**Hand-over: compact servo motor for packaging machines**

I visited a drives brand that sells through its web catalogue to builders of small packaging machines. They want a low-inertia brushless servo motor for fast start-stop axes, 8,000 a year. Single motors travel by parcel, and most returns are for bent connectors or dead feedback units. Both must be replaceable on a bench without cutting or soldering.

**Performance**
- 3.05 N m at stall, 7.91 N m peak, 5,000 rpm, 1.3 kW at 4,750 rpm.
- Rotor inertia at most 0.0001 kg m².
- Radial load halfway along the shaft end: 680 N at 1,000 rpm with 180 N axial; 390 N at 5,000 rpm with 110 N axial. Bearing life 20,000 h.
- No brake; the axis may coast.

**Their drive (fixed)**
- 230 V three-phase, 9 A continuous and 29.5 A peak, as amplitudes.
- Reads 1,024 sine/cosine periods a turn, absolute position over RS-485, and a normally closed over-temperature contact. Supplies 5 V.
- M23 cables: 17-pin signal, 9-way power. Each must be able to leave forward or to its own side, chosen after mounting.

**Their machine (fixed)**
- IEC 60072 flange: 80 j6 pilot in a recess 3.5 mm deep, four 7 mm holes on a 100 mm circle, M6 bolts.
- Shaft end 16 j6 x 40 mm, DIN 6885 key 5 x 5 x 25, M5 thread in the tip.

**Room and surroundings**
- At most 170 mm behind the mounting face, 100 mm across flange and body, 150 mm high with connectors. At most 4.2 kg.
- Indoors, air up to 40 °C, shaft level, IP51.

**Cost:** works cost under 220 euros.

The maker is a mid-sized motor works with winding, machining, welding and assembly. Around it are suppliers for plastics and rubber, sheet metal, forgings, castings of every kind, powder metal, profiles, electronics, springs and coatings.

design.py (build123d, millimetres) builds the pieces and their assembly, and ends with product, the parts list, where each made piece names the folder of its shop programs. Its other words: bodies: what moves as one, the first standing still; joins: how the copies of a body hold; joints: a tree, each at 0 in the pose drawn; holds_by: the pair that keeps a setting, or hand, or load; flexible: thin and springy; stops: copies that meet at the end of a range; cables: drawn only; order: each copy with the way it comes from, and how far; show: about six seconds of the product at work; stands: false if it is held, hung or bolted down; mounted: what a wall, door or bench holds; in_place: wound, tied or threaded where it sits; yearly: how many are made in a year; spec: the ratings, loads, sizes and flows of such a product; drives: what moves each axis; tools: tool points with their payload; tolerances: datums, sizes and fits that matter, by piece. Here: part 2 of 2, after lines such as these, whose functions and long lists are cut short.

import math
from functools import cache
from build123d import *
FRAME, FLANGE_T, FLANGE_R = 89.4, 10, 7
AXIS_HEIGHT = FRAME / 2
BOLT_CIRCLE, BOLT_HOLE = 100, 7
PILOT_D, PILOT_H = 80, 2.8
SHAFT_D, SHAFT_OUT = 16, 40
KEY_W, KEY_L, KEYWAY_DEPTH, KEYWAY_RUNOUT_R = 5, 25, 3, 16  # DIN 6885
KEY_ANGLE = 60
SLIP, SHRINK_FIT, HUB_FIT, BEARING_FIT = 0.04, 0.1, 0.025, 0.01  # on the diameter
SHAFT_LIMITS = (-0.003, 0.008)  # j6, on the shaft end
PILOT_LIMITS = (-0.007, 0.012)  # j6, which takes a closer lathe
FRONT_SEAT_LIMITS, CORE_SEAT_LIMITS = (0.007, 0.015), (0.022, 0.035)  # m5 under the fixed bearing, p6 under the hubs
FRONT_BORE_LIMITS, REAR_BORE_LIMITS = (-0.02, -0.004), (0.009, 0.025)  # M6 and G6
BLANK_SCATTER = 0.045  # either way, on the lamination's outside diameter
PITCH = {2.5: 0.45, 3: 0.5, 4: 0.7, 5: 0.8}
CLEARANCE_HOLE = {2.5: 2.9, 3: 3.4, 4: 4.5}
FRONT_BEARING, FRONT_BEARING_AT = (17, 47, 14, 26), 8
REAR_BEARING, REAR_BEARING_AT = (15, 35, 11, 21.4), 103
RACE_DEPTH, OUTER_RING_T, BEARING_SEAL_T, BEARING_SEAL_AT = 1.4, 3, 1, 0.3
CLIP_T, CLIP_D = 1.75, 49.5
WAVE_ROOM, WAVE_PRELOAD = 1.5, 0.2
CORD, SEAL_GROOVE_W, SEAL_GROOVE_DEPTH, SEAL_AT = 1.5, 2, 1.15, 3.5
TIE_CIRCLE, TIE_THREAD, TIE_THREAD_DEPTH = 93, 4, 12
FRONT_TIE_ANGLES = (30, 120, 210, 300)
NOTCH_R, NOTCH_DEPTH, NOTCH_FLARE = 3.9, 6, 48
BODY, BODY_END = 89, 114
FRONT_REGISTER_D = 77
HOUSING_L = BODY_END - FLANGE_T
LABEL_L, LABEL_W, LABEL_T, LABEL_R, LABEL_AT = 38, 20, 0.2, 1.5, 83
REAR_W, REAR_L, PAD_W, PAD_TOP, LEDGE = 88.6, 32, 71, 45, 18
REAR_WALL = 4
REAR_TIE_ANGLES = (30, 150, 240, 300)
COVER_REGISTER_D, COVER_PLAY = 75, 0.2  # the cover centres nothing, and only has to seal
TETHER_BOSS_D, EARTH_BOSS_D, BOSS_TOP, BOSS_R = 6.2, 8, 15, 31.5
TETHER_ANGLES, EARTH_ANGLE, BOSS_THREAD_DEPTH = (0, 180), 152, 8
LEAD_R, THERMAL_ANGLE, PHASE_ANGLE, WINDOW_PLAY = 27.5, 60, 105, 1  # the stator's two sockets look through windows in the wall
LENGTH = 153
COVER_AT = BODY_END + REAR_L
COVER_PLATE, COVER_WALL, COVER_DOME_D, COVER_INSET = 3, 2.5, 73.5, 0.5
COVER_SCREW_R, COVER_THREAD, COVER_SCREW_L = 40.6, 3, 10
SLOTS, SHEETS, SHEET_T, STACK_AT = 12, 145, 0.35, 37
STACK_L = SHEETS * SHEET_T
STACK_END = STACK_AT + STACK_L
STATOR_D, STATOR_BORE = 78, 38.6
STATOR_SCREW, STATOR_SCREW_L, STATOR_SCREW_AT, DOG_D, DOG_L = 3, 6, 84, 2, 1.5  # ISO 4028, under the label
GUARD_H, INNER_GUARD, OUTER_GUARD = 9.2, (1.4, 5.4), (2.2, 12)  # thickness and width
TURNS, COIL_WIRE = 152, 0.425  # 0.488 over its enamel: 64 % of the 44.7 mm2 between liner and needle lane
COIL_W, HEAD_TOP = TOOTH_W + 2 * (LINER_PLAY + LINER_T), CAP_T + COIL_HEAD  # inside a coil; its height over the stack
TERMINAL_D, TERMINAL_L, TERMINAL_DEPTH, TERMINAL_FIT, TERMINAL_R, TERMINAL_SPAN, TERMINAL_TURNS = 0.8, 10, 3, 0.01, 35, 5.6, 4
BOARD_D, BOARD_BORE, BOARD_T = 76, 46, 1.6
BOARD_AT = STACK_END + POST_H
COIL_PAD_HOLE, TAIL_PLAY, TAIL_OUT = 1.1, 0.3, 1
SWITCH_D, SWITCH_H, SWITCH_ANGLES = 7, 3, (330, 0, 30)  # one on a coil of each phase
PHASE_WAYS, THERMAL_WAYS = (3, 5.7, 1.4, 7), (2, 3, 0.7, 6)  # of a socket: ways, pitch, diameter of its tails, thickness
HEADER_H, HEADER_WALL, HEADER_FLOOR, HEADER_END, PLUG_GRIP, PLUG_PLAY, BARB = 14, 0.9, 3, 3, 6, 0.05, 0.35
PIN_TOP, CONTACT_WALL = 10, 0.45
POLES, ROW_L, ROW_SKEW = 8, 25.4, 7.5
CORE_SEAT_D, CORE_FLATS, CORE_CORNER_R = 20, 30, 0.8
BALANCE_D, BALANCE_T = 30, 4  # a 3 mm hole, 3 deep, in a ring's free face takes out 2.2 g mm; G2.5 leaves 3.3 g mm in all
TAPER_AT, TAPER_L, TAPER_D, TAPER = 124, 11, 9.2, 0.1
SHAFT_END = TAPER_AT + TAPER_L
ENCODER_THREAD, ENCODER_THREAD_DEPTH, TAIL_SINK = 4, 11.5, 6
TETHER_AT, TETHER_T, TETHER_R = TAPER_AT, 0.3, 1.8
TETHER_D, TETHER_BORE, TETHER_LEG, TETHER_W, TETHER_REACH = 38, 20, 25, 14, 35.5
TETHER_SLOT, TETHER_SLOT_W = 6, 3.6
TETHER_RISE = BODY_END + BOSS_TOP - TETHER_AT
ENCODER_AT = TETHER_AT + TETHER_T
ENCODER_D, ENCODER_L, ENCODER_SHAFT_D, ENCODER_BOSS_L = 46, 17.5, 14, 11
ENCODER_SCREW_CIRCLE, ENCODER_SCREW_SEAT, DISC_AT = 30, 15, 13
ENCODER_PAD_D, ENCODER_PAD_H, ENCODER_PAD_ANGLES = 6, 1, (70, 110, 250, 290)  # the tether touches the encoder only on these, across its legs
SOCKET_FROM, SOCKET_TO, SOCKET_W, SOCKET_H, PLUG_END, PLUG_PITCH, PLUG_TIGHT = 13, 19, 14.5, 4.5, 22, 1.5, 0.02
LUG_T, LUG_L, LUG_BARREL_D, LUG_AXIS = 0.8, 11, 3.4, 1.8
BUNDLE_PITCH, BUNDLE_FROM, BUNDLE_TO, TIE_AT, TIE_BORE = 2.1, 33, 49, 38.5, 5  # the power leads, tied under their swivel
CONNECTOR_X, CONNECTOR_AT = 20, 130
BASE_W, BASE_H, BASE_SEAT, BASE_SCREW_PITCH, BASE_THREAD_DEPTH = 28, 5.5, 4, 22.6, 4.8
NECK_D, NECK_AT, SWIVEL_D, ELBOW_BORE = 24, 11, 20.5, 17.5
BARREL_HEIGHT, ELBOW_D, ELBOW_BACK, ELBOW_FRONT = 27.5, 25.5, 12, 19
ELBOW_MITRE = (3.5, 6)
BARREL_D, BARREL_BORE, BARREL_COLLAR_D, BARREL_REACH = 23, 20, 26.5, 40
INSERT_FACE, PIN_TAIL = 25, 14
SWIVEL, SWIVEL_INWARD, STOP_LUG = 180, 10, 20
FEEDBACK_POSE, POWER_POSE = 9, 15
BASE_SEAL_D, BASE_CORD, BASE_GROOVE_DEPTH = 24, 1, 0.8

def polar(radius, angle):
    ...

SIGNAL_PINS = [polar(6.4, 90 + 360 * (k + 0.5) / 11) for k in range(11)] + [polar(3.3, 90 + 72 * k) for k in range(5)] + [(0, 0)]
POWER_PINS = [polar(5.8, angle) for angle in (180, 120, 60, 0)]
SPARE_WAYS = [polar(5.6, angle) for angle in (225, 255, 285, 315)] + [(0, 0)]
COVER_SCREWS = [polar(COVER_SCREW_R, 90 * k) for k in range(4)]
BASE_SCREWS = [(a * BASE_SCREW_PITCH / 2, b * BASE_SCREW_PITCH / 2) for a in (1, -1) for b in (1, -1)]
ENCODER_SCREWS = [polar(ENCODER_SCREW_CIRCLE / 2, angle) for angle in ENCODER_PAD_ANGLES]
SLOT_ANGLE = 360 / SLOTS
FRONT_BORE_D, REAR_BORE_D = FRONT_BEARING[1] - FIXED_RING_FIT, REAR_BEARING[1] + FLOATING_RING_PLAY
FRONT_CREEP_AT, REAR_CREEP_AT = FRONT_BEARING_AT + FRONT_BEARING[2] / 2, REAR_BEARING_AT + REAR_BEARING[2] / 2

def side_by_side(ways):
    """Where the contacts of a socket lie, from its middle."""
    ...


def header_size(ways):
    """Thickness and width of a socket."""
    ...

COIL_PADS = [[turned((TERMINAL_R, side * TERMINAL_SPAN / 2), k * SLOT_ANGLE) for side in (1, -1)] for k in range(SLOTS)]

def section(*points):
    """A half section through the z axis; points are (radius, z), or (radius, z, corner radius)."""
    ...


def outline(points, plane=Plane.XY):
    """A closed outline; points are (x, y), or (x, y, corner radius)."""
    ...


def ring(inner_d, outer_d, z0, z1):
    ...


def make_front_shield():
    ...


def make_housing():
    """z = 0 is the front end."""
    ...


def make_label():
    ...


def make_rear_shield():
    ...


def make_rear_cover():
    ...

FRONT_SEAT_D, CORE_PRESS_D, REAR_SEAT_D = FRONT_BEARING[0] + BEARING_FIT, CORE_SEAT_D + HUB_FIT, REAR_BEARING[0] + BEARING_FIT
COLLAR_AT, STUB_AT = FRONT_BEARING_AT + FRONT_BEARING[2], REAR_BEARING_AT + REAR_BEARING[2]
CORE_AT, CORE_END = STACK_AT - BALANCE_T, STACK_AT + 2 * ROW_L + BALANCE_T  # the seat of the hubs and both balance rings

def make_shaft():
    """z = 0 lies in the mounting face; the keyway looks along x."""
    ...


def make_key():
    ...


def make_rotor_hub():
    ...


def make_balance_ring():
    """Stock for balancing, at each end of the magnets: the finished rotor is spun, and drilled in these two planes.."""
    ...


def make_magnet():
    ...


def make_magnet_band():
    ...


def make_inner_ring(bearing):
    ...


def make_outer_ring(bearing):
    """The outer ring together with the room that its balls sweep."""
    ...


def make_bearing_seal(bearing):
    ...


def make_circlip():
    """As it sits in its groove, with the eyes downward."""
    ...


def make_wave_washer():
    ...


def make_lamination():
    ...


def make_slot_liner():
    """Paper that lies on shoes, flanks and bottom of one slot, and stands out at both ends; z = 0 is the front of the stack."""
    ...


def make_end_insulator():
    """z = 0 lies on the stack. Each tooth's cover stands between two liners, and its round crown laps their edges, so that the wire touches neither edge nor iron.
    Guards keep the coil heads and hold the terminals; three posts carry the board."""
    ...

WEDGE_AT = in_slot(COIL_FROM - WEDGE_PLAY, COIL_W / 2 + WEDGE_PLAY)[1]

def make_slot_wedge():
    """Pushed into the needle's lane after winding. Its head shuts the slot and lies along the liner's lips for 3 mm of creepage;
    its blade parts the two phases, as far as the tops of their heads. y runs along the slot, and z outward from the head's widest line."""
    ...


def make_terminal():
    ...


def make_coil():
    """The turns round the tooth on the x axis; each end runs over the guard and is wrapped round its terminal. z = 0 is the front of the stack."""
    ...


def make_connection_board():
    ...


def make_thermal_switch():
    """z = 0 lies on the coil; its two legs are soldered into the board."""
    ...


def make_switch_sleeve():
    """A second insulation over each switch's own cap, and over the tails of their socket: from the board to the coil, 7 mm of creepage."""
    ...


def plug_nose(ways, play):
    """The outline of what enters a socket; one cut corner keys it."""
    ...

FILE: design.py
def make_header(ways):
    """A socket that stands on the board's top at z = 0, with a window for the plug's latch."""
    thick, width = header_size(ways)
    with BuildPart() as header:
        Box(thick, width, HEADER_H, align=(Align.CENTER, Align.CENTER, Align.MIN))
        chamfer(header.faces().sort_by(Axis.Z)[-1].edges(), 0.4)
        extrude(plug_nose(ways, 0), amount=HEADER_H, dir=(0, 0, 1), mode=Mode.SUBTRACT)
        with Locations((thick / 2, 0, HEADER_H - 3)):
            Box(3 * HEADER_WALL, 2.4, 2.4, align=(Align.CENTER, Align.CENTER, Align.MAX), mode=Mode.SUBTRACT)
        with Locations(*[(0, y) for y in side_by_side(ways)]):
            Hole(ways[2] / 2)
    return header.part


@cache
def make_header_pin(ways):
    r, tail = ways[2] / 2, -BOARD_T - TAIL_OUT
    with BuildPart() as pin:
        revolve(section((0, tail), (r, tail), (r, PIN_TOP - r), (r / 2, PIN_TOP), (0, PIN_TOP)), Axis.Z)
    return pin.part


@cache
def make_plug_contact(ways):
    """The sleeve that grips a socket's pin; the lead is crimped into its far end."""
    r, end = ways[2] / 2, HEADER_H + PLUG_GRIP
    with BuildPart() as contact:
        revolve(section((r, HEADER_FLOOR + 1), (r + CONTACT_WALL, HEADER_FLOOR + 1), (r + CONTACT_WALL, end), (0, end), (0, PIN_TOP + 1), (r, PIN_TOP + 1)), Axis.Z)
    return contact.part


def make_lead_plug(ways):
    """The plug of a connector's leads, as it sits in its socket. It passes the wire hole, so the connector goes on and comes off ready wired."""
    thick, width = header_size(ways)
    wall = thick / 2 - HEADER_WALL
    with BuildPart() as plug:
        extrude(plug_nose(ways, PLUG_PLAY), amount=HEADER_H - HEADER_FLOOR, dir=(0, 0, 1))
        with Locations((0, 0, HEADER_H)):
            Box(thick, width, PLUG_GRIP, align=(Align.CENTER, Align.CENTER, Align.MIN))
        extrude(section((wall - 0.2, HEADER_H - 5), (wall + BARB, HEADER_H - 3.3), (wall + BARB, HEADER_H - 3), (wall - 0.2, HEADER_H - 3)), amount=1, both=True)
        with Locations(*[(0, y) for y in side_by_side(ways)]):
            Hole(ways[2] / 2 + CONTACT_WALL)
    return plug.part


# ---------------------------------------------------------------- encoder

def make_encoder_body():
    bore = ENCODER_SHAFT_D / 2 + 0.03
    with BuildPart() as body:
        revolve(section((bore + 2, ENCODER_PAD_H), (ENCODER_D / 2, ENCODER_PAD_H, 0.5), (ENCODER_D / 2, ENCODER_L), (ENCODER_D / 2 - 2, ENCODER_L), (ENCODER_D / 2 - 2, ENCODER_BOSS_L),
                        (bore, ENCODER_BOSS_L), (bore, 2), (bore + 2, 2)), Axis.Z)
        with Locations(*ENCODER_SCREWS):
            Cylinder(ENCODER_PAD_D / 2, ENCODER_PAD_H, align=(Align.CENTER, Align.CENTER, Align.MIN))
            Hole(1.25, 6)
    return body.part


def make_encoder_shaft():
    """The hollow shaft, with the 1:10 socket for the motor's shaft and the seat of the central screw."""
    r, mouth, floor, end = ENCODER_SHAFT_D / 2, 0.5, SHAFT_END - ENCODER_AT + 1, ENCODER_L + 2
    cone = lambda z: ((TAPER_D - TAPER * (ENCODER_AT + z - TAPER_AT)) / 2, z)
    with BuildPart() as shaft:
        revolve(section(cone(mouth), (r + 1.5, mouth), (r + 1.5, 1.95), (r, 1.95), (r, ENCODER_BOSS_L + 0.05), (r + 3, ENCODER_BOSS_L + 0.05), (r + 3, DISC_AT), (r, DISC_AT), (r, end),
                        (4, end), (4, ENCODER_SCREW_SEAT), (2.2, ENCODER_SCREW_SEAT), (2.2, floor), cone(floor)), Axis.Z)
    return shaft.part


def make_encoder_disc():
    with BuildPart() as disc:
        revolve(ring(ENCODER_SHAFT_D, ENCODER_D - 6, 0, 1), Axis.Z)
    return disc.part


def make_encoder_board():
    """The ring board, with the scanning head under it and its chips on top."""
    with BuildPart() as board:
        revolve(ring(ENCODER_SHAFT_D + 3, ENCODER_D, 0, BOARD_T), Axis.Z)
        with Locations((-16, 0, 0)):
            Box(6, 8, 2.5, align=(Align.CENTER, Align.CENTER, Align.MAX))
        for angle, size in ((180, (7, 7, 1.2)), (110, (4, 5, 1.5)), (250, (4, 9, 1.5)), (70, (3, 2, 1)), (295, (3, 2, 1)), (145, (3, 2, 1))):
            with Locations((0, 0, BOARD_T)), PolarLocations(15.5, 1, angle):
                Box(*size, align=(Align.CENTER, Align.CENTER, Align.MIN))
    return board.part


def plug_section(play):
    """The plug's outline with its polarising rib, on the socket's floor."""
    with BuildSketch(Plane((SOCKET_FROM + 1.5, 0, SOCKET_H / 2), x_dir=(0, 1, 0), z_dir=(1, 0, 0))) as plug:
        Rectangle(SOCKET_W - 1.6 + play, SOCKET_H - 1.8 + play)
        with Locations((3, SOCKET_H / 2 - 0.9)):
            Rectangle(1.2 + play, 0.8 + play)
    return plug.sketch


def make_encoder_socket():
    with BuildPart() as socket:
        with Locations((SOCKET_FROM, 0)):
            Box(SOCKET_TO - SOCKET_FROM, SOCKET_W, SOCKET_H, align=(Align.MIN, Align.CENTER, Align.MIN))
        extrude(plug_section(0), amount=SOCKET_TO - SOCKET_FROM, mode=Mode.SUBTRACT)
    return socket.part


def make_encoder_plug():
    with BuildPart() as plug:
        extrude(plug_section(PLUG_TIGHT), amount=PLUG_END - SOCKET_FROM - 1.5)
        with Locations((PLUG_END, 0, SOCKET_H / 2)):
            Box(1.2, SOCKET_W, SOCKET_H - 0.6, align=(Align.MAX, Align.CENTER, Align.CENTER))
    return plug.part


def make_tether():
    """A ring that stands clear of the encoder, two springy legs, and feet with slots for setting the commutation angle.
    It gives 22 N/mm along the shaft either way (7 N for 0.3 mm of growth and taper seating), and holds 600 N m/rad about it."""
    t, r = TETHER_T, TETHER_R
    leg = [(TETHER_BORE / 2 + 1, 0), (TETHER_LEG + t, 0, r + t), (TETHER_LEG + t, TETHER_RISE, r), (TETHER_REACH, TETHER_RISE), (TETHER_REACH, TETHER_RISE + t),
           (TETHER_LEG, TETHER_RISE + t, r + t), (TETHER_LEG, t, r), (TETHER_BORE / 2 + 1, t)]
    with BuildPart() as tether:
        revolve(ring(TETHER_BORE, TETHER_D, 0, t), Axis.Z)
        for side in (1, -1):
            extrude(section(*[(side * p[0], *p[1:]) for p in leg]), amount=TETHER_W / 2, both=True)
        fillet([edge for edge in tether.edges().filter_by(Axis.Z) if abs(edge.center().X) > TETHER_REACH - 0.1], 1)
        with BuildSketch(Plane.XY.offset(TETHER_RISE)):
            with PolarLocations(BOSS_R, 2):
                SlotCenterToCenter(TETHER_SLOT, TETHER_SLOT_W, rotation=90)
        extrude(amount=t, mode=Mode.SUBTRACT)
        with Locations(*ENCODER_SCREWS):
            Hole(CLEARANCE_HOLE[2.5] / 2)
    return tether.part


# ---------------------------------------------------------------- connectors: z up from the pad, the barrel toward -y

ALONG_BARREL = Plane((0, 0, BARREL_HEIGHT), x_dir=(1, 0, 0), z_dir=(0, -1, 0))
STOP_FROM, STOP_TO = 3, 5.5


def sector(radius, middle, angle, z):
    return outline([(0, 0), *[polar(radius, middle + angle * (k / 4 - 0.5)) for k in range(5)]], Plane.XY.offset(z))


def make_connector_base(stop_angle):
    with BuildPart() as base:
        with BuildSketch():
            RectangleRounded(BASE_W, BASE_W, 3)
        extrude(amount=NECK_AT)
        revolve(section((0, 0), (BASE_W, 0), (BASE_W, BASE_H), (BASE_W / 2 + 2.5, BASE_H), (NECK_D / 2, NECK_AT), (0, NECK_AT)), Axis.Z, mode=Mode.INTERSECT)
        with Locations(*[(x, y, BASE_SEAT) for x, y in BASE_SCREWS]):
            Cylinder(3.1, NECK_AT, align=(Align.CENTER, Align.CENTER, Align.MIN), mode=Mode.SUBTRACT)
            Hole(1.6)
        # swivel seat with its stop lug, and the groove of the face seal
        Hole(ELBOW_BORE / 2)
        revolve(ring(0, SWIVEL_D + 0.06, STOP_TO, NECK_AT), Axis.Z, mode=Mode.SUBTRACT)
        add(stop_room(stop_angle), mode=Mode.SUBTRACT)
        revolve(ring(BASE_SEAL_D - 0.4, BASE_SEAL_D + 2 * BASE_CORD + 0.4, 0, BASE_GROOVE_DEPTH), Axis.Z, mode=Mode.SUBTRACT)
    return base.part


def stop_room(stop_angle):
    with BuildPart() as room:
        revolve(ring(0, SWIVEL_D + 0.06, STOP_FROM, STOP_TO), Axis.Z)
        extrude(sector(NECK_D, stop_angle, STOP_LUG, STOP_FROM), amount=STOP_TO - STOP_FROM, mode=Mode.SUBTRACT)
    return room.part


@cache
def make_connector_elbow():
    with BuildPart() as elbow:
        revolve(section((0, STOP_FROM + 0.1), (SWIVEL_D / 2, STOP_FROM + 0.1), (SWIVEL_D / 2, NECK_AT), (NECK_D / 2, NECK_AT), (NECK_D / 2, BARREL_HEIGHT - 6), (NECK_D / 2 - 1, BARREL_HEIGHT), (0, BARREL_HEIGHT)), Axis.Z)
        for along, width, high, corner in ((-ELBOW_BACK, NECK_D - 5, NECK_D, 6), (0, ELBOW_D, ELBOW_D, ELBOW_D / 2 - 2), (ELBOW_FRONT, ELBOW_D, ELBOW_D, ELBOW_D / 2 - 0.3)):
            with BuildSketch(ALONG_BARREL.offset(along)), Locations((0, (ELBOW_D - high) / 2)):
                RectangleRounded(width, high, corner)
        loft(ruled=True)
        top, (run, drop) = BARREL_HEIGHT + ELBOW_D / 2, ELBOW_MITRE
        extrude(outline([(ELBOW_BACK - 2 * run, top + drop), (ELBOW_BACK + run, top + drop), (ELBOW_BACK + run, top - 2 * drop)], Plane.YZ), amount=ELBOW_D, both=True, mode=Mode.SUBTRACT)
        # wire passage, and the cut-out in which the stop lug runs
        revolve(ring(0, ELBOW_BORE, 0, BARREL_HEIGHT), Axis.Z, mode=Mode.SUBTRACT)
        with BuildSketch(ALONG_BARREL.offset(-ELBOW_BORE / 2 + 1)):
            Circle(BARREL_BORE / 2)
        extrude(amount=ELBOW_FRONT + ELBOW_BACK, mode=Mode.SUBTRACT)
        extrude(sector(NECK_D, 90, SWIVEL + STOP_LUG, STOP_FROM), amount=STOP_TO - STOP_FROM + 0.2, mode=Mode.SUBTRACT)
    return elbow.part


@cache
def make_connector_barrel():
    """The plated M23 barrel; z runs along it from the elbow's axis."""
    z, r = ELBOW_FRONT, BARREL_D / 2
    with BuildPart() as barrel:
        revolve(section((BARREL_BORE / 2, z), (ELBOW_D / 2, z), (BARREL_COLLAR_D / 2, z + 1), (BARREL_COLLAR_D / 2, z + 4), (r + 0.5, z + 5), (r + 0.5, z + 8),
                        (r, z + 8.5), (r, BARREL_REACH - 7), (r - 0.6, BARREL_REACH - 6.4), (r - 0.6, BARREL_REACH - 0.3),
                        (r - 0.9, BARREL_REACH), (BARREL_BORE / 2, BARREL_REACH)), Axis.Z)
    return barrel.part


def make_insert(ways, way_d, spare=(), shroud=False):
    with BuildPart() as insert:
        revolve(ring(0, BARREL_BORE, ELBOW_FRONT, INSERT_FACE), Axis.Z)
        if shroud:
            revolve(ring(BARREL_BORE - 2.5, BARREL_BORE, INSERT_FACE, BARREL_REACH), Axis.Z)
        else:
            with Locations((0, BARREL_BORE / 2 - 1.1, INSERT_FACE)):
                Box(1.6, 2, 8, align=(Align.CENTER, Align.CENTER, Align.MIN))  # polarising key
        with Locations(*ways):
            Hole(way_d / 2)
        if spare:
            with Locations(*[(x, y, INSERT_FACE) for x, y in spare]):
                Hole(0.6, 6)
    return insert.part


def make_pin(d, tip):
    with BuildPart() as pin:
        revolve(section((0, PIN_TAIL), (d / 2 + 0.3, PIN_TAIL), (d / 2 + 0.3, ELBOW_FRONT), (d / 2, ELBOW_FRONT), (d / 2, tip, d * 0.4), (0, tip)), Axis.Z)
    return pin.part


# ---------------------------------------------------------------- small standard parts

@cache
def make_cap_screw(d, length):  # ISO 4762
    head, key = {3: (5.5, 2.5), 4: (7, 3)}[d]
    with BuildPart() as screw:
        revolve(section((0, -length), (0.38 * d, -length), (d / 2, 0.12 * d - length), (d / 2, 0), (head / 2, 0), (head / 2, 0.9 * d), (0.45 * head, d), (0, d)), Axis.Z)
        with BuildSketch(Plane.XY.offset(d)):
            RegularPolygon(key / 2, 6, major_radius=False)
        extrude(amount=-0.55 * d, mode=Mode.SUBTRACT)
    return screw.part


@cache
def make_pan_screw(d, length):  # ISO 7045
    head, high = {2.5: (5, 2.1), 3: (5.6, 2.4)}[d]
    with BuildPart() as screw:
        revolve(section((0, -length), (0.38 * d, -length), (d / 2, 0.12 * d - length), (d / 2, 0), (head / 2, 0), (head / 2, high, high * 0.55), (0, high)), Axis.Z)
        with BuildSketch(Plane.XY.offset(high)):
            Rectangle(0.55 * head, 0.12 * head)
            Rectangle(0.12 * head, 0.55 * head)
        extrude(amount=-0.55 * high, mode=Mode.SUBTRACT)
    return screw.part


def make_stator_screw():  # ISO 4028; z = 0 is the tip of its dog point
    r = STATOR_SCREW / 2
    with BuildPart() as screw:
        revolve(section((0, 0), (DOG_D / 2, 0), (DOG_D / 2, DOG_L), (r - 0.3, DOG_L), (r, DOG_L + 0.3), (r, STATOR_SCREW_L - 0.4), (r - 0.4, STATOR_SCREW_L), (0, STATOR_SCREW_L)), Axis.Z)
        with BuildSketch(Plane.XY.offset(STATOR_SCREW_L)):
            RegularPolygon(0.75, 6, major_radius=False)
        extrude(amount=-2, mode=Mode.SUBTRACT)
    return screw.part


def make_cable_tie():
    with BuildPart() as tie:
        revolve(ring(TIE_BORE, TIE_BORE + 0.8, 0, 3), Axis.Z)
    return tie.part


@cache
def make_o_ring(bore, cord=CORD):
    with BuildPart() as o_ring:
        Torus((bore + cord) / 2, cord / 2)
    return o_ring.part


def make_earth_lug():
    with BuildPart() as lug:
        with BuildSketch():
            Circle(4)
            Rectangle(LUG_L, LUG_BARREL_D - 0.6, align=(Align.MIN, Align.CENTER))
            Circle(2.15, mode=Mode.SUBTRACT)
        extrude(amount=LUG_T)
        with BuildSketch(Plane((LUG_L, 0, LUG_AXIS), x_dir=(0, 1, 0), z_dir=(-1, 0, 0))):
            Circle(LUG_BARREL_D / 2)
        extrude(amount=5.5)
    return lug.part


def make_lock_washer():
    with BuildPart() as washer:
        revolve(ring(4.3, 8, 0, 0.5), Axis.Z)
    return washer.part


# ---------------------------------------------------------------- places

def at(depth, turn=0):
    """A place on the motor's axis, that far behind the mounting face."""
    return Plane((0, depth, AXIS_HEIGHT), x_dir=(-1, 0, 0), z_dir=(0, 1, 0)).location * Rot(0, 0, turn)


def spot(place, x=0, y=0, z=0):
    return (place * Pos(x, y, z)).position


FLIP = Rot(180, 0, 0)
FEEDBACK_BASE, POWER_BASE = [Pos(side * CONNECTOR_X, CONNECTOR_AT, AXIS_HEIGHT + PAD_TOP) for side in (-1, 1)]
FEEDBACK_ELBOW, POWER_ELBOW = FEEDBACK_BASE * Rot(0, 0, FEEDBACK_POSE), POWER_BASE * Rot(0, 0, POWER_POSE)
FEEDBACK_BARREL, POWER_BARREL = FEEDBACK_ELBOW * ALONG_BARREL.location, POWER_ELBOW * ALONG_BARREL.location
SOCKET = at(ENCODER_AT + ENCODER_L + BOARD_T, THERMAL_ANGLE)
SLEEVES = [at(STACK_END + HEAD_TOP, angle) * Pos(LEAD_R, 0) for angle in (*SWITCH_ANGLES, THERMAL_ANGLE)]
PHASE_SOCKET, THERMAL_SOCKET = [at(BOARD_AT + BOARD_T, angle) * Pos(LEAD_R, 0) for angle in (PHASE_ANGLE, THERMAL_ANGLE)]
EARTH = at(BODY_END + BOSS_TOP, EARTH_ANGLE) * Pos(BOSS_R, 0) * Rot(0, 0, -90)
EARTH_BEND = spot(EARTH, LUG_L + 4, 0, LUG_AXIS)
BUNDLE = Vector(EARTH_BEND.X - BUNDLE_PITCH / 2, EARTH_BEND.Y - BUNDLE_PITCH / 2, AXIS_HEIGHT)
ROWS = [at(STACK_AT + row * ROW_L, KEY_ANGLE + (row - 0.5) * ROW_SKEW) for row in (0, 1)]
MAGNETS = [row * Rot(0, 0, 360 / POLES * k) for row in ROWS for k in range(POLES)]
FRONT_RING_D, REAR_RING_D, COVER_RING_D = [d - 2 * CORD for d in (FRONT_REGISTER_D, STATOR_D, COVER_REGISTER_D)]  # O-ring bores

if __name__ == "__main__":
    lamination, coil, magnet, hub = make_lamination(), make_coil(), make_magnet(), make_rotor_hub()
    front_seal, rear_seal = make_bearing_seal(FRONT_BEARING), make_bearing_seal(REAR_BEARING)
    terminal, switch, sleeve, balance_ring = make_terminal(), make_thermal_switch(), make_switch_sleeve(), make_balance_ring()
    signal_pin, power_pin = make_pin(1, INSERT_FACE + 9), make_pin(2, BARREL_REACH - 1)
    assembly = Compound(children=[
        at(FLANGE_T) * make_housing(),  # Housing-1
        at(0) * make_front_shield(),  # Front shield-1
        at(BODY_END) * make_rear_shield(),  # Rear shield-1
        at(COVER_AT) * make_rear_cover(),  # Rear cover-1
        Plane((-BODY / 2, LABEL_AT, AXIS_HEIGHT), x_dir=(0, -1, 0), z_dir=(-1, 0, 0)).location * make_label(),  # Label-1
        *[at(STACK_AT + k * SHEET_T) * lamination for k in range(SHEETS)],  # Lamination
        at(STATOR_SCREW_AT) * Plane.YZ.offset(STATOR_D / 2 - DOG_L).location * make_stator_screw(),  # Stator screw-1
        *[at(STACK_AT, k * SLOT_ANGLE) * make_slot_liner() for k in range(SLOTS)],  # Slot liner
        *[place * make_end_insulator() for place in (at(STACK_AT) * FLIP, at(STACK_END))],  # End insulator
        *[at(STACK_AT, k * SLOT_ANGLE) * coil for k in range(SLOTS)],  # Coil
        *[at(STACK_AT + STACK_L / 2, (k + 0.5) * SLOT_ANGLE) * Plane.YZ.offset(WEDGE_AT).location * make_slot_wedge() for k in range(SLOTS)],  # Slot wedge
        *[at(STACK_END + GUARD_H - TERMINAL_DEPTH) * Pos(x, y) * terminal for x, y in sum(COIL_PADS, [])],  # Terminal pin
        at(BOARD_AT) * make_connection_board(),  # Connection board-1
        *[place * switch for place in SLEEVES[:len(SWITCH_ANGLES)]],  # Thermal switch
        *[place * sleeve for place in SLEEVES],  # Switch sleeve
        PHASE_SOCKET * make_header(PHASE_WAYS),  # Phase socket-1
        *[PHASE_SOCKET * Pos(0, y) * make_header_pin(PHASE_WAYS) for y in side_by_side(PHASE_WAYS)],  # Phase socket pin
        PHASE_SOCKET * make_lead_plug(PHASE_WAYS),  # Phase plug-1
        *[PHASE_SOCKET * Pos(0, y) * make_plug_contact(PHASE_WAYS) for y in side_by_side(PHASE_WAYS)],  # Phase plug contact
        THERMAL_SOCKET * make_header(THERMAL_WAYS),  # Thermal socket-1
        *[THERMAL_SOCKET * Pos(0, y) * make_header_pin(THERMAL_WAYS) for y in side_by_side(THERMAL_WAYS)],  # Thermal socket pin
        THERMAL_SOCKET * make_lead_plug(THERMAL_WAYS),  # Thermal plug-1
        *[THERMAL_SOCKET * Pos(0, y) * make_plug_contact(THERMAL_WAYS) for y in side_by_side(THERMAL_WAYS)],  # Thermal plug contact
        at(0, KEY_ANGLE) * make_shaft(),  # Shaft-1
        at(-SHAFT_OUT, KEY_ANGLE) * Pos(SHAFT_D / 2 - KEYWAY_DEPTH, 0) * make_key(),  # Key-1
        *[row * hub for row in ROWS],  # Rotor hub
        *[at(depth) * balance_ring for depth in (CORE_AT, CORE_END - BALANCE_T)],  # Balance ring
        *[place * magnet for place in MAGNETS],  # Magnet
        at(STACK_AT) * make_magnet_band(),  # Magnet band-1
        at(FRONT_BEARING_AT) * make_inner_ring(FRONT_BEARING),  # Front bearing inner ring-1
        at(FRONT_BEARING_AT) * make_outer_ring(FRONT_BEARING),  # Front bearing outer ring-1
        *[at(depth) * front_seal for depth in (FRONT_BEARING_AT + BEARING_SEAL_AT, COLLAR_AT - BEARING_SEAL_AT - BEARING_SEAL_T)],  # Front bearing seal
        at(FRONT_BEARING_AT - CLIP_T) * make_circlip(),  # Circlip-1
        at(REAR_BEARING_AT) * make_inner_ring(REAR_BEARING),  # Rear bearing inner ring-1
        at(REAR_BEARING_AT) * make_outer_ring(REAR_BEARING),  # Rear bearing outer ring-1
        *[at(depth) * rear_seal for depth in (REAR_BEARING_AT + BEARING_SEAL_AT, STUB_AT - BEARING_SEAL_AT - BEARING_SEAL_T)],  # Rear bearing seal
        at(STUB_AT - WAVE_PRELOAD) * make_wave_washer(),  # Wave washer-1
        at(FLANGE_T + SEAL_AT) * make_o_ring(FRONT_RING_D),  # Front O ring-1
        at(BODY_END - SEAL_AT) * make_o_ring(REAR_RING_D),  # Rear O ring-1
        at(COVER_AT - SEAL_AT) * make_o_ring(COVER_RING_D),  # Cover O ring-1
        at(FRONT_CREEP_AT) * make_o_ring(FRONT_BEARING[1]),  # Front seat O ring-1
        at(REAR_CREEP_AT) * make_o_ring(REAR_BEARING[1]),  # Rear seat O ring-1
        *[at(NOTCH_DEPTH, angle) * Pos(TIE_CIRCLE / 2, 0) * FLIP * make_cap_screw(TIE_THREAD, 14) for angle in FRONT_TIE_ANGLES],  # Shield screw
        *[at(BODY_END + REAR_WALL, angle) * Pos(TIE_CIRCLE / 2, 0) * make_cap_screw(TIE_THREAD, 14) for angle in REAR_TIE_ANGLES],  # Shield screw
        *[at(COVER_AT + COVER_PLATE) * Pos(x, y) * make_pan_screw(COVER_THREAD, COVER_SCREW_L) for x, y in COVER_SCREWS],  # Cover screw
        Pos(BUNDLE + (0, 0, TIE_AT)) * make_cable_tie(),  # Cable tie-1
        EARTH * make_earth_lug(),  # Earth lug-1
        EARTH * Pos(0, 0, LUG_T) * make_lock_washer(),  # Earth washer-1
        EARTH * Pos(0, 0, LUG_T + 0.5) * make_cap_screw(4, 8),  # Earth screw-1
        at(ENCODER_AT) * make_encoder_body(),  # Encoder body-1
        at(ENCODER_AT) * make_encoder_shaft(),  # Encoder shaft-1
        at(ENCODER_AT + DISC_AT) * make_encoder_disc(),  # Encoder disc-1
        at(ENCODER_AT + ENCODER_L, THERMAL_ANGLE) * make_encoder_board(),  # Encoder board-1
        SOCKET * make_encoder_socket(),  # Encoder socket-1
        SOCKET * make_encoder_plug(),  # Encoder plug-1
        at(ENCODER_AT + ENCODER_SCREW_SEAT) * make_cap_screw(ENCODER_THREAD, 14),  # Encoder screw-1
        at(TETHER_AT) * make_tether(),  # Tether-1
        *[at(TETHER_AT) * Pos(x, y) * FLIP * make_pan_screw(2.5, 5) for x, y in ENCODER_SCREWS],  # Tether ring screw
        *[at(BODY_END + BOSS_TOP + TETHER_T, angle) * Pos(BOSS_R, 0) * make_cap_screw(3, 6) for angle in TETHER_ANGLES],  # Tether foot screw
        FEEDBACK_BASE * make_connector_base(SWIVEL_INWARD),  # Feedback base-1
        FEEDBACK_ELBOW * make_connector_elbow(),  # Feedback elbow-1
        FEEDBACK_BARREL * make_connector_barrel(),  # Feedback barrel-1
        FEEDBACK_BARREL * make_insert(SIGNAL_PINS, 1),  # Feedback insert-1
        *[FEEDBACK_BARREL * Pos(x, y) * signal_pin for x, y in SIGNAL_PINS],  # Feedback pin
        POWER_BASE * make_connector_base(180 - SWIVEL_INWARD),  # Power base-1
        POWER_ELBOW * make_connector_elbow(),  # Power elbow-1
        POWER_BARREL * make_connector_barrel(),  # Power barrel-1
        POWER_BARREL * make_insert(POWER_PINS, 2, SPARE_WAYS, shroud=True),  # Power insert-1
        *[POWER_BARREL * Pos(x, y) * power_pin for x, y in POWER_PINS],  # Power pin
        *[base * Pos(0, 0, BASE_GROOVE_DEPTH / 2) * make_o_ring(BASE_SEAL_D, BASE_CORD) for base in (FEEDBACK_BASE, POWER_BASE)],  # Connector O ring
        *[base * Pos(x, y, BASE_SEAT) * make_pan_screw(3, 8) for base in (FEEDBACK_BASE, POWER_BASE) for x, y in BASE_SCREWS],  # Connector screw
    ])


# ---------------------------------------------------------------- product

def copies(name, last, first=1):
    return [f"{name}-{k}" for k in range(first, last + 1)]


def wire(d, colour, corners, elbow=None):
    """A lead along straight runs with round bends; its last bend and its end turn with the elbow."""
    points = [(corners[0], (corners[1] - corners[0]).normalized())]
    for before, corner, after in zip(corners, corners[1:], corners[2:]):
        into, out = (corner - before).normalized(), (after - corner).normalized()
        reach = max(3.3 * d * math.tan(math.radians(into.get_angle(out)) / 2), 0.5)
        points += [(corner - into * reach, into), (corner + out * reach, out)]
    points.append((corners[-1], points[-1][1]))
    return {"d": d, "finish": f"{colour} plastic",
            "through": [[elbow if k >= len(points) - 3 else "frame", [round(v, 2) for v in p], [round(v, 3) for v in way]] for k, (p, way) in enumerate(points)]}


def to_pin(barrel, pin):
    """A lead's bend in the elbow, and the tail of its pin."""
    x, y = pin
    return [spot(barrel, x, y, 1 - 0.8 * y), spot(barrel, x, y, PIN_TAIL)]


def riser(barrel, pin, foot):
    """The corners of a lead from that height above the axis, straight up through a connector."""
    bend, tail = to_pin(barrel, pin)
    return [Vector(bend.X, bend.Y, AXIS_HEIGHT + foot), bend, tail]


def in_bundle(across, along, height):
    return BUNDLE + (across * BUNDLE_PITCH / 2, along * BUNDLE_PITCH / 2, height)


def from_plug(socket, ways, k, bow):
    """A lead leaves its plug toward the rear, as far as the depth bow: that is the slack for unplugging and for the swivel."""
    start = spot(socket, 0, side_by_side(ways)[k], HEADER_H + PLUG_GRIP)
    return [start, Vector(start.X, bow, start.Z)]


def phase_lead(k, bow, corner, colour):
    """From the plug through a corner of the bundle to its pin."""
    run = from_plug(PHASE_SOCKET, PHASE_WAYS, k, bow) + [in_bundle(*corner, BUNDLE_FROM), in_bundle(*corner, BUNDLE_TO)]
    return wire(2, colour, run + to_pin(POWER_BARREL, POWER_PINS[k]), "power elbow")

def encoder_lead(k, pin, colour):
    across = (k - 3.5) * PLUG_PITCH
    run = [spot(SOCKET, PLUG_END, across, SOCKET_H / 2), spot(SOCKET, PLUG_END + 6, across, SOCKET_H / 2)]
    return wire(0.9, colour, run + riser(FEEDBACK_BARREL, SIGNAL_PINS[pin - 1], 23), "feedback elbow")


def thermal_lead(k, bow, pin):
    return wire(1, "yellow", from_plug(THERMAL_SOCKET, THERMAL_WAYS, k, bow) + riser(FEEDBACK_BARREL, SIGNAL_PINS[pin - 1], 34), "feedback elbow")


def earth_lead():
    return wire(2, "green", [spot(EARTH, LUG_L, 0, LUG_AXIS), EARTH_BEND, in_bundle(1, 1, TIE_AT + 4)] + to_pin(POWER_BARREL, POWER_PINS[3]), "power elbow")


def put(names, way, travel):
    return {"put": [names] if isinstance(names, str) else names, "from": list(way), "travel": travel}


def fit(nominal, limits, z, drawn=None):
    """A round face at the height z of its piece, with the limits of its nominal size counted from the size as drawn."""
    d = drawn or nominal
    return {"at": [0, d / 2, z], "size": [round(nominal + limit - d, 3) for limit in limits]}


BLACK = "#2a282c paint"
FRONT, BACK, UP = (0, -1, 0), (0, 1, 0), (0, 0, 1)
BEARING_6303 = "deep groove ball bearing 6303-2RZ C3, 17 x 47 x 14, non-contact seals, polyurea grease"
BEARING_6202 = "deep groove ball bearing 6202-2Z C3, 15 x 35 x 11, steel shields, polyurea grease"
ENCODER = "absolute sin/cos encoder, 1024 periods, RS-485, hollow taper shaft, 5 V 0.4 W"
FEEDBACK = "M23 rotatable right-angle signal connector, 17 pins, 125 V 3.6 A, friction swivel"
POWER = "M23 rotatable right-angle power connector, 9 ways, 630 V 30 A, friction swivel"
PHASE_HEADER, PHASE_PLUG = [f"keyed {half}, 3 ways, 5.7 mm pitch, 600 V 23 A, 150 C" for half in ("board header", "crimp plug with latch")]
THERMAL_HEADER, THERMAL_PLUG = [f"keyed {half}, 2 ways, 3 mm pitch, 250 V 5 A, 150 C" for half in ("board header", "crimp plug with latch")]
SOCKET_PINS = copies("Phase socket pin", PHASE_WAYS[0]) + copies("Thermal socket pin", THERMAL_WAYS[0])
PLUG_CONTACTS = copies("Phase plug contact", PHASE_WAYS[0]) + copies("Thermal plug contact", THERMAL_WAYS[0])
FEEDBACK_HEAD = ["Feedback elbow-1", "Feedback barrel-1", "Feedback insert-1", *copies("Feedback pin", len(SIGNAL_PINS))]
POWER_HEAD = ["Power elbow-1", "Power barrel-1", "Power insert-1", *copies("Power pin", len(POWER_PINS))]
TERMINALS, SWITCHES, SWITCH_SLEEVES = copies("Terminal pin", 2 * SLOTS), copies("Thermal switch", len(SWITCH_ANGLES)), copies("Switch sleeve", len(SLEEVES))
FEEDBACK_RANGE = [SWIVEL_INWARD - SWIVEL - FEEDBACK_POSE, SWIVEL_INWARD - FEEDBACK_POSE]
POWER_RANGE = [-SWIVEL_INWARD - POWER_POSE, SWIVEL - SWIVEL_INWARD - POWER_POSE]
outward = lambda place: [round(v, 4) for v in spot(place, 1) - spot(place)]

product = {
    "name": "Low-inertia servo motor, 100 mm frame, 1.3 kW",
    "yearly": 8000,
    "pieces": {
        "Housing": {"folder": "housing", "material": "aluminium 6063-T6", "finish": BLACK},
        "Front shield": {"folder": "front_shield", "material": "aluminium A380", "finish": "aluminium"},  # its rim is painted black
        "Rear shield": {"folder": "rear_shield", "material": "aluminium A380", "finish": BLACK},
        "Rear cover": {"folder": "rear_cover", "material": "aluminium A380", "finish": BLACK},
        "Label": {"folder": "label", "material": "PET", "finish": "white plastic"},
        "Lamination": {"folder": "lamination", "material": "electrical steel M270-35A", "finish": "steel"},
        "Slot liner": {"bought": "aramid slot liner 0.25 mm, class 220, creased", "material": "card", "finish": "#e6dcc0 plastic", "grams": 0.6, "flexible": True},  # aramid paper
        "Slot wedge": {"folder": "slot_wedge", "material": "PPS-GF40", "finish": "black plastic"},
        "End insulator": {"folder": "end_insulator", "material": "PPS-GF40", "finish": "black plastic"},
        "Connection board": {"folder": "connection_board", "material": "FR4", "finish": "green plastic"},
        "Shaft": {"folder": "shaft", "material": "steel C45", "finish": "steel"},
        "Rotor hub": {"folder": "rotor_hub", "material": "sintered steel", "finish": "steel"},
        "Balance ring": {"folder": "balance_ring", "material": "brass C360", "finish": "brass"},
        "Tether": {"folder": "tether", "material": "stainless spring steel 301", "finish": "stainless steel", "flexible": True},
        "Coil": {"bought": f"enamelled copper winding wire {COIL_WIRE} mm grade 2, class 200, {TURNS} turns, impregnated", "material": "copper", "finish": "copper", "grams": 29},
        "Terminal pin": {"bought": "coil-former terminal pin 0.8 x 10, tinned, pointed, with a knurled foot", "material": "phosphor bronze", "finish": "tin", "grams": 0.04},
        "Thermal switch": {"bought": "bimetal thermal cut-out switch, normally closed, 150 C, 250 V 2.5 A, in insulating cap, with solder legs", "material": "steel", "finish": "white plastic", "grams": 1},
        "Switch sleeve": {"bought": "heat-conducting silicone insulating cap 7 x 9 x 4.8, 6 kV", "material": "silicone", "finish": "grey rubber", "grams": 0.3},
        "Phase socket": {"bought": PHASE_HEADER, "material": "PPS-GF40", "finish": "black plastic", "grams": 1.4},
        "Phase socket pin": {"bought": PHASE_HEADER, "material": "brass", "finish": "tin", "grams": 0.16},
        "Phase plug": {"bought": PHASE_PLUG, "material": "PA6-GF30 V0", "finish": "black plastic", "grams": 1.9},
        "Phase plug contact": {"bought": PHASE_PLUG, "material": "phosphor bronze", "finish": "tin", "grams": 0.45},
        "Thermal socket": {"bought": THERMAL_HEADER, "material": "PPS-GF40", "finish": "white plastic", "grams": 0.7},
        "Thermal socket pin": {"bought": THERMAL_HEADER, "material": "brass", "finish": "tin", "grams": 0.04},
        "Thermal plug": {"bought": THERMAL_PLUG, "material": "PA6-GF30 V0", "finish": "white plastic", "grams": 0.8},
        "Thermal plug contact": {"bought": THERMAL_PLUG, "material": "phosphor bronze", "finish": "tin", "grams": 0.25},
        "Key": {"bought": "parallel key DIN 6885 B 5 x 5 x 25", "material": "steel", "finish": "steel", "grams": 4.9},
        "Magnet": {"bought": "NdFeB loaf magnet N42UH 25.2 x 11.6 x 3.5, nickel plated", "material": "steel", "finish": "nickel", "grams": 7},  # sintered NdFeB
        "Magnet band": {"bought": "glass-fibre banding tape 0.3 mm, epoxy prepreg", "material": "FR4", "finish": "#c9b877 plastic", "grams": 3.4},  # glass roving in epoxy
        "Front bearing inner ring": {"bought": BEARING_6303, "material": "steel", "finish": "steel", "grams": 30},
        "Front bearing outer ring": {"bought": BEARING_6303, "material": "steel", "finish": "steel", "grams": 82},  # with balls and cage
        "Front bearing seal": {"bought": BEARING_6303, "material": "rubber NBR", "finish": "black rubber", "grams": 1.5},
        "Circlip": {"bought": "bevelled internal circlip 47 x 1.75, 15 degrees", "material": "spring steel", "finish": "blackened steel", "grams": 6, "flexible": True},
        "Rear bearing inner ring": {"bought": BEARING_6202, "material": "steel", "finish": "steel", "grams": 13},
        "Rear bearing outer ring": {"bought": BEARING_6202, "material": "steel", "finish": "steel", "grams": 31},  # with balls and cage
        "Rear bearing seal": {"bought": BEARING_6202, "material": "steel", "finish": "steel", "grams": 0.5},
        "Wave washer": {"bought": "bearing preload wave washer 34.2 x 28.2 x 0.4, free height 3, 80 N at 1.5", "material": "spring steel", "finish": "blackened steel", "grams": 0.9, "flexible": True},
        "Front O ring": {"bought": f"ORING {FRONT_RING_D:g}x{CORD}"},
        "Rear O ring": {"bought": f"ORING {REAR_RING_D:g}x{CORD}"},
        "Cover O ring": {"bought": f"ORING {COVER_RING_D:g}x{CORD}"},
        "Front seat O ring": {"bought": f"ORING {FRONT_BEARING[1]}x{CORD}"},
        "Rear seat O ring": {"bought": f"ORING {REAR_BEARING[1]}x{CORD}"},  # greased, it drags 16 N against the wave washer's 80
        "Connector O ring": {"bought": f"ORING {BASE_SEAL_D}x{BASE_CORD}"},
        "Shield screw": {"bought": "ISO4762 M4x14", "finish": "blackened steel"},
        "Cover screw": {"bought": "thread-rolling pan-head screw DIN 7500 C M3 x 10", "material": "steel", "finish": "blackened steel", "grams": 0.85,
                        "threads": [{"male": True, "d": COVER_THREAD, "pitch": -PITCH[COVER_THREAD], "from": [0, 0, 0], "to": [0, 0, -COVER_SCREW_L]}]},
        "Connector screw": {"bought": "ISO7045 M3x8", "finish": "blackened steel"},
        "Stator screw": {"bought": "dog-point set screw ISO 4028 M3 x 6", "material": "steel", "finish": "blackened steel", "grams": 0.25,
                         "threads": [{"male": True, "d": STATOR_SCREW, "pitch": PITCH[STATOR_SCREW], "from": [0, 0, DOG_L], "to": [0, 0, STATOR_SCREW_L]}]},
        "Earth screw": {"bought": "ISO4762 M4x8", "finish": "zinc steel"},
        "Encoder screw": {"bought": "ISO4762 M4x14"},
        "Tether ring screw": {"bought": "ISO7045 M2.5x5"},
        "Tether foot screw": {"bought": "ISO4762 M3x6"},
        "Earth lug": {"bought": "crimp ring terminal M4, 1.5 mm2, for protective earth", "material": "copper", "finish": "tin", "grams": 0.7},
        "Earth washer": {"bought": "serrated lock washer DIN 6798 A 4.3", "material": "spring steel", "finish": "zinc steel", "grams": 0.2},
        "Cable tie": {"bought": "glass-fibre lacing tape 3 mm, knotted", "material": "fabric", "finish": "white plastic", "grams": 0.03},
        "Encoder body": {"bought": ENCODER, "material": "aluminium", "finish": "aluminium", "grams": 65,
                         "threads": [{"male": False, "d": 2.5, "pitch": PITCH[2.5], "from": [x, y, 0], "to": [x, y, 6]} for x, y in ENCODER_SCREWS]},
        "Encoder shaft": {"bought": ENCODER, "material": "steel", "finish": "steel", "grams": 19},
        "Encoder disc": {"bought": ENCODER, "material": "glass", "finish": "clear", "grams": 3},
        "Encoder board": {"bought": ENCODER, "material": "FR4", "finish": "green plastic", "grams": 6},
        "Encoder socket": {"bought": ENCODER, "material": "PA6", "finish": "white plastic", "grams": 0.5},
        "Encoder plug": {"bought": "keyed crimp plug, 8 ways, 1.5 mm pitch, 50 V 1 A", "material": "PA6", "finish": "white plastic", "grams": 0.4},
        "Feedback base": {"bought": FEEDBACK, "material": "zinc", "finish": BLACK, "grams": 20},
        "Feedback elbow": {"bought": FEEDBACK, "material": "zinc", "finish": BLACK, "grams": 52},
        "Feedback barrel": {"bought": FEEDBACK, "material": "brass", "finish": "nickel", "grams": 23},
        "Feedback insert": {"bought": FEEDBACK, "material": "PBT-GF30 V0", "finish": "#e6e0d0 plastic", "grams": 5},
        "Feedback pin": {"bought": FEEDBACK, "material": "brass", "finish": "gold", "grams": 0.15},
        "Power base": {"bought": POWER, "material": "zinc", "finish": BLACK, "grams": 20},
        "Power elbow": {"bought": POWER, "material": "zinc", "finish": BLACK, "grams": 52},
        "Power barrel": {"bought": POWER, "material": "brass", "finish": "nickel", "grams": 23},
        "Power insert": {"bought": POWER, "material": "PBT-GF30 V0", "finish": "#8f2412 plastic", "grams": 6},
        "Power pin": {"bought": POWER, "material": "brass", "finish": "gold", "grams": 0.7},
    },
    "tolerances": {
        "Shaft": {"features": [fit(SHAFT_D, SHAFT_LIMITS, -SHAFT_OUT / 2), fit(FRONT_BEARING[0], FRONT_SEAT_LIMITS, FRONT_CREEP_AT, FRONT_SEAT_D),
                               fit(CORE_SEAT_D, CORE_SEAT_LIMITS, STACK_AT + ROW_L, CORE_PRESS_D)]},
        "Rotor hub": {"features": [{"at": [0, 0, ROW_L / 2], "size": "H6"}]},
        "Balance ring": {"features": [{"at": [0, 0, BALANCE_T / 2], "size": "H7"}]},
        "Front shield": {"features": [fit(PILOT_D, PILOT_LIMITS, -PILOT_H / 2),
                                      *[fit(FRONT_BEARING[1], FRONT_BORE_LIMITS, FRONT_CREEP_AT + side * SEAL_GROOVE_W, FRONT_BORE_D) for side in (-1, 1)]]},
        "Rear shield": {"features": [fit(REAR_BEARING[1], REAR_BORE_LIMITS, REAR_CREEP_AT - BODY_END + side * SEAL_GROOVE_W, REAR_BORE_D) for side in (-1, 1)]},
        "Housing": {"features": [{"at": [0, STATOR_D / 2, HOUSING_L / 2], "size": "H7"}]},
        "Lamination": {"features": [fit(STATOR_D + SHRINK_FIT, (-BLANK_SCATTER, BLANK_SCATTER), SHEET_T / 2)]},
    },
    "bodies": {
        "frame": ["Housing-1"],
        "rotor": ["Shaft-1", "Key-1", *copies("Rotor hub", len(ROWS)), *copies("Balance ring", 2), *copies("Magnet", len(MAGNETS)), "Magnet band-1", "Front bearing inner ring-1", "Rear bearing inner ring-1",
                  "Encoder shaft-1", "Encoder disc-1", "Encoder screw-1"],
        "feedback elbow": FEEDBACK_HEAD,
        "power elbow": POWER_HEAD,
    },
    "joins": [
        *[[f"Lamination-{k}", f"Lamination-{k + 1}", "glue"] for k in range(1, SHEETS)],  # bonding varnish
        # The stack is shrunk in wet with a 200 C retaining compound. The fit loses 0.06 at rated load and 0.09 at 125 C; the bond then carries
        # heat, torque (0.02 MPa at peak) and end load. A tighter fit would yield the housing's corners. The stator screw only clocks it.
        *[[sheet, "Housing-1", "press"] for sheet in copies("Lamination", SHEETS)],
        *[[sheet, "Housing-1", "glue"] for sheet in ("Lamination-1", f"Lamination-{SHEETS}")],
        # impregnating resin
        ["End insulator-1", "Lamination-1", "glue"], ["End insulator-2", f"Lamination-{SHEETS}", "glue"], ["Connection board-1", "End insulator-2", "glue"],
        *[[piece, coil, "glue"] for name in ("Slot liner", "Slot wedge") for piece, coil in zip(copies(name, SLOTS), copies("Coil", SLOTS))],
        *[[sleeve, f"Coil-{round(angle / SLOT_ANGLE) + 1}", "glue"] for sleeve, angle in zip(SWITCH_SLEEVES, (*SWITCH_ANGLES, THERMAL_ANGLE))],
        *[[coil, "End insulator-2", "tie"] for coil in copies("Coil", SLOTS)],
        *[[pin, "End insulator-2", "press"] for pin in TERMINALS],
        *[[f"Coil-{k // 2 + 1}", pin, "solder"] for k, pin in enumerate(TERMINALS)],
        *[[part, "Connection board-1", "solder"] for part in (*TERMINALS, *SWITCHES, *SOCKET_PINS)],
        *[[sleeve, "Connection board-1", "glue"] for sleeve in SWITCH_SLEEVES],  # silicone adhesive
        ["Phase plug-1", "Phase socket-1", "snap"], ["Thermal plug-1", "Thermal socket-1", "snap"],
        *[[disc, "Shaft-1", "press"] for disc in copies("Balance ring", 2)],
        *[[disc, hub, "glue"] for disc, hub in zip(copies("Balance ring", 2), copies("Rotor hub", len(ROWS)))],
        *[[hub, "Shaft-1", "press"] for hub in copies("Rotor hub", len(ROWS))],  # H6/p6, clocked to the keyway by the press fixture
        *[[f"Magnet-{k + 1}", f"Rotor hub-{k // POLES + 1}", "glue"] for k in range(len(MAGNETS))],
        *[["Magnet band-1", magnet, "glue"] for magnet in copies("Magnet", len(MAGNETS))],
        # thread locker, as the motor shakes and runs both ways; it also seals the stator screw
        ["Encoder screw-1", "Shaft-1", "glue"], ["Stator screw-1", "Housing-1", "glue"],
        *[[screw, "Housing-1", "glue"] for screw in copies("Shield screw", 8)],
        *[[screw, "Encoder body-1", "glue"] for screw in copies("Tether ring screw", 4)],
        *[[screw, "Rear shield-1", "glue"] for screw in copies("Tether foot screw", 2) + copies("Connector screw", 8)],
        ["Key-1", "Shaft-1", "press"], ["Front bearing inner ring-1", "Shaft-1", "press"], ["Rear bearing inner ring-1", "Shaft-1", "press"],
        ["Front bearing outer ring-1", "Front shield-1", "press"], ["Circlip-1", "Front shield-1", "snap"], ["Label-1", "Housing-1", "glue"],
        ["Encoder plug-1", "Encoder socket-1", "press"],  # held by its contacts and a friction lock, and pulled by hand
    ],
    "joints": [
        {"name": "shaft", "type": "hinge", "on": "frame", "moves": "rotor", "at": [0, FRONT_BEARING_AT + FRONT_BEARING[2] / 2, AXIS_HEIGHT], "axis": FRONT},
        {"name": "feedback swivel", "type": "hinge", "on": "frame", "moves": "feedback elbow", "at": spot(FEEDBACK_BASE, z=NECK_AT), "axis": UP, "range": FEEDBACK_RANGE,
         "holds_by": ["Feedback base-1", "Feedback elbow-1"]},
        {"name": "power swivel", "type": "hinge", "on": "frame", "moves": "power elbow", "at": spot(POWER_BASE, z=NECK_AT), "axis": UP, "range": POWER_RANGE,
         "holds_by": ["Power base-1", "Power elbow-1"]},
    ],
    "stops": [*[{"joint": "feedback swivel", "at": end, "between": ["Feedback elbow-1", "Feedback base-1"]} for end in FEEDBACK_RANGE],
              *[{"joint": "power swivel", "at": end, "between": ["Power elbow-1", "Power base-1"]} for end in POWER_RANGE]],
    # Rated is the stall torque; iron loss brings it down to 2.6 N m at 4750 rpm, which is 1.3 kW. Cold, the back voltage at 5000 rpm is 164 V between lines.
    # At stall the winding (0.65 ohm a phase, cold) loses 111 W through stack, housing and flange, and reaches about 135 C on the rating plate in air of 40 C.
    "drives": [{"joint": "shaft", "by": ["Coil-1", "Magnet-1"], "rated": 3.05, "peak": 7.91, "speed": 5000 * 6, "brake": False}],
    "tools": [{"on": "Shaft-1", "at": [0, -SHAFT_OUT / 2, AXIS_HEIGHT], "payload_kg": 40}],  # 390 N radial at top speed
    # Rails, both from the servo drive in its cabinet, which also holds fuses, current limit, emergency stop and safe torque off:
    #   230 V three-phase, 9 A continuous and 29.5 A peak: power pins A, B, C > three 1.5 mm2 leads > phase plug > connection board > terminal pins > four coils a phase, in star.
    #   Protective earth: power pin D > green lead, tied to the phase leads > ring lug on a bare boss of the rear shield > bare joint faces.
    #   5 V, 80 mA: feedback pins 9, 10 > encoder plug. Sine on 1, 2, cosine on 3, 4 and RS-485 on 5, 6 go back to the drive's feedback input.
    #   Three thermal switches in series, normally closed > thermal plug > feedback pins 13, 14 > the drive's fault input. There is no brake and no fan.
    "cables": [
        phase_lead(0, 131, (-1, -1), "brown"), phase_lead(1, 136, (-1, 1), "black"), phase_lead(2, 132, (1, -1), "blue"),
        earth_lead(),
        *[encoder_lead(k, pin, colour) for k, (pin, colour) in enumerate(((2, "white"), (1, "black"), (5, "green"), (6, "grey"), (10, "blue"), (9, "orange"), (3, "red"), (4, "pink")))],
        thermal_lead(0, 132, 13), thermal_lead(1, 130, 14),
    ],
    "order": [
        {"group": "board", "steps": [
            {"put": ["Connection board-1"]}, put(["Phase socket-1", "Thermal socket-1", *SOCKET_PINS], BACK, 5), put(SWITCHES, FRONT, 5), put(SWITCH_SLEEVES, FRONT, 6)]},
        {"group": "stator", "steps": [
            {"put": ["Lamination-1"]},
            *[put(sheet, BACK, 1) for sheet in copies("Lamination", SHEETS, 2)],
            put("End insulator-1", FRONT, 4), put(copies("Slot liner", SLOTS), BACK, 66), put("End insulator-2", BACK, 7), put(TERMINALS, BACK, 5),
            {"put": copies("Coil", SLOTS), "in_place": "wound"},
            put(copies("Slot wedge", SLOTS), FRONT, 76), put("@board", BACK, 10)]},
        {"group": "rotor", "steps": [
            {"put": ["Shaft-1"]}, put("Balance ring-1", BACK, 105), put("Rotor hub-1", BACK, 100), put("Rotor hub-2", BACK, 75), put("Balance ring-2", BACK, 50),
            *[put(f"Magnet-{k + 1}", outward(place), 8) for k, place in enumerate(MAGNETS)],
            {"put": ["Magnet band-1"], "in_place": "wound"},  # cured, then the rotor is balanced to G2.5 with half a key
            put(["Rear bearing inner ring-1", "Rear bearing outer ring-1", *copies("Rear bearing seal", 2)], BACK, 35)]},
        {"group": "drive end", "steps": [
            {"put": ["Front shield-1"]}, put("Front seat O ring-1", FRONT, 22),
            put(["Front bearing inner ring-1", "Front bearing outer ring-1", *copies("Front bearing seal", 2)], FRONT, 30),
            put("Circlip-1", FRONT, 15), put("Front O ring-1", BACK, 15), put("@rotor", BACK, 70)]},
        {"group": "rear end", "steps": [
            {"put": ["Rear shield-1"]}, put("Rear O ring-1", FRONT, 12), put("Wave washer-1", FRONT, 18), put("Rear seat O ring-1", FRONT, 10)]},
        {"group": "encoder", "steps": [
            {"put": ["Encoder body-1", "Encoder shaft-1", "Encoder disc-1", "Encoder board-1", "Encoder socket-1"]},
            put("Tether-1", FRONT, 15), put(copies("Tether ring screw", 4), FRONT, 10)]},
        {"group": "cover", "steps": [{"put": ["Rear cover-1"]}, put("Cover O ring-1", FRONT, 10)]},
        {"put": ["Housing-1"]},
        # the screw is set to a gauge first; at 200 C the housing is 0.2 wide, and the stator drops in along the dog
        put("Stator screw-1", (-1, 0, 0), 10), put("@stator", BACK, 95), put("@drive end", FRONT, 127), put(copies("Shield screw", 4), FRONT, 25),
        put("@rear end", BACK, 35), put(copies("Shield screw", 8, 5), BACK, 50),
        {"put": ["Cable tie-1"], "in_place": "tied"}, put(copies("Connector O ring", 2), UP, 10),
        # each connector is wired and tied on the bench and goes on whole, its plugs and lug first through the wire hole, and its elbow is swivelled aside to reach each screw
        put(["Feedback base-1", "Power base-1"], UP, 10), put(copies("Connector screw", 8), UP, 20), put(FEEDBACK_HEAD, UP, 15), put(POWER_HEAD, UP, 15),
        put(["Phase plug-1", "Thermal plug-1", *PLUG_CONTACTS], BACK, 42), put("Earth lug-1", BACK, 25), put("Earth washer-1", BACK, 25), put("Earth screw-1", BACK, 30),
        put("@encoder", BACK, 35), put("Encoder screw-1", BACK, 25), put(copies("Tether foot screw", 2), BACK, 25),
        {"put": ["Encoder plug-1"], "path": [[5 * v for v in outward(SOCKET)], [0, 10, 0]]},
        put("@cover", BACK, 15), put(copies("Cover screw", 4), BACK, 15),
        put("Key-1", outward(at(0, KEY_ANGLE)), 8), put("Label-1", (-1, 0, 0), 5),
    ],
    "show": [
        {"move": {"feedback swivel": -90 - FEEDBACK_POSE, "power swivel": 90 - POWER_POSE}, "seconds": 1},
        {"move": {"shaft": 90}, "seconds": 0.4}, {"move": {"shaft": 180}, "seconds": 0.4}, {"move": {"shaft": -180}, "seconds": 0.8},
        {"move": {"shaft": 1080}, "seconds": 2.4, "steady": True},
        {"move": {"feedback swivel": 0, "power swivel": 0}, "seconds": 1},
    ],
    "stands": False,
    "mounted": ["Front shield-1"],
    "spec": {
        "size": [FRAME, LENGTH + SHAFT_OUT, 132], "grams": 3700, "volts": 230, "watts": 1300, "ip": 51,
        "mates": [["Front shield-1", f"PCD {BOLT_CIRCLE}"]],
        "loads": [{"on": "Shaft-1", "newtons": 680, "way": [0, 0, -1], "at": [0, -SHAFT_OUT / 2, AXIS_HEIGHT]}, {"on": "Shaft-1", "newtons": 180, "way": BACK},
                  {"joint": "shaft", "newton_metres": 7.91}],
    },
}
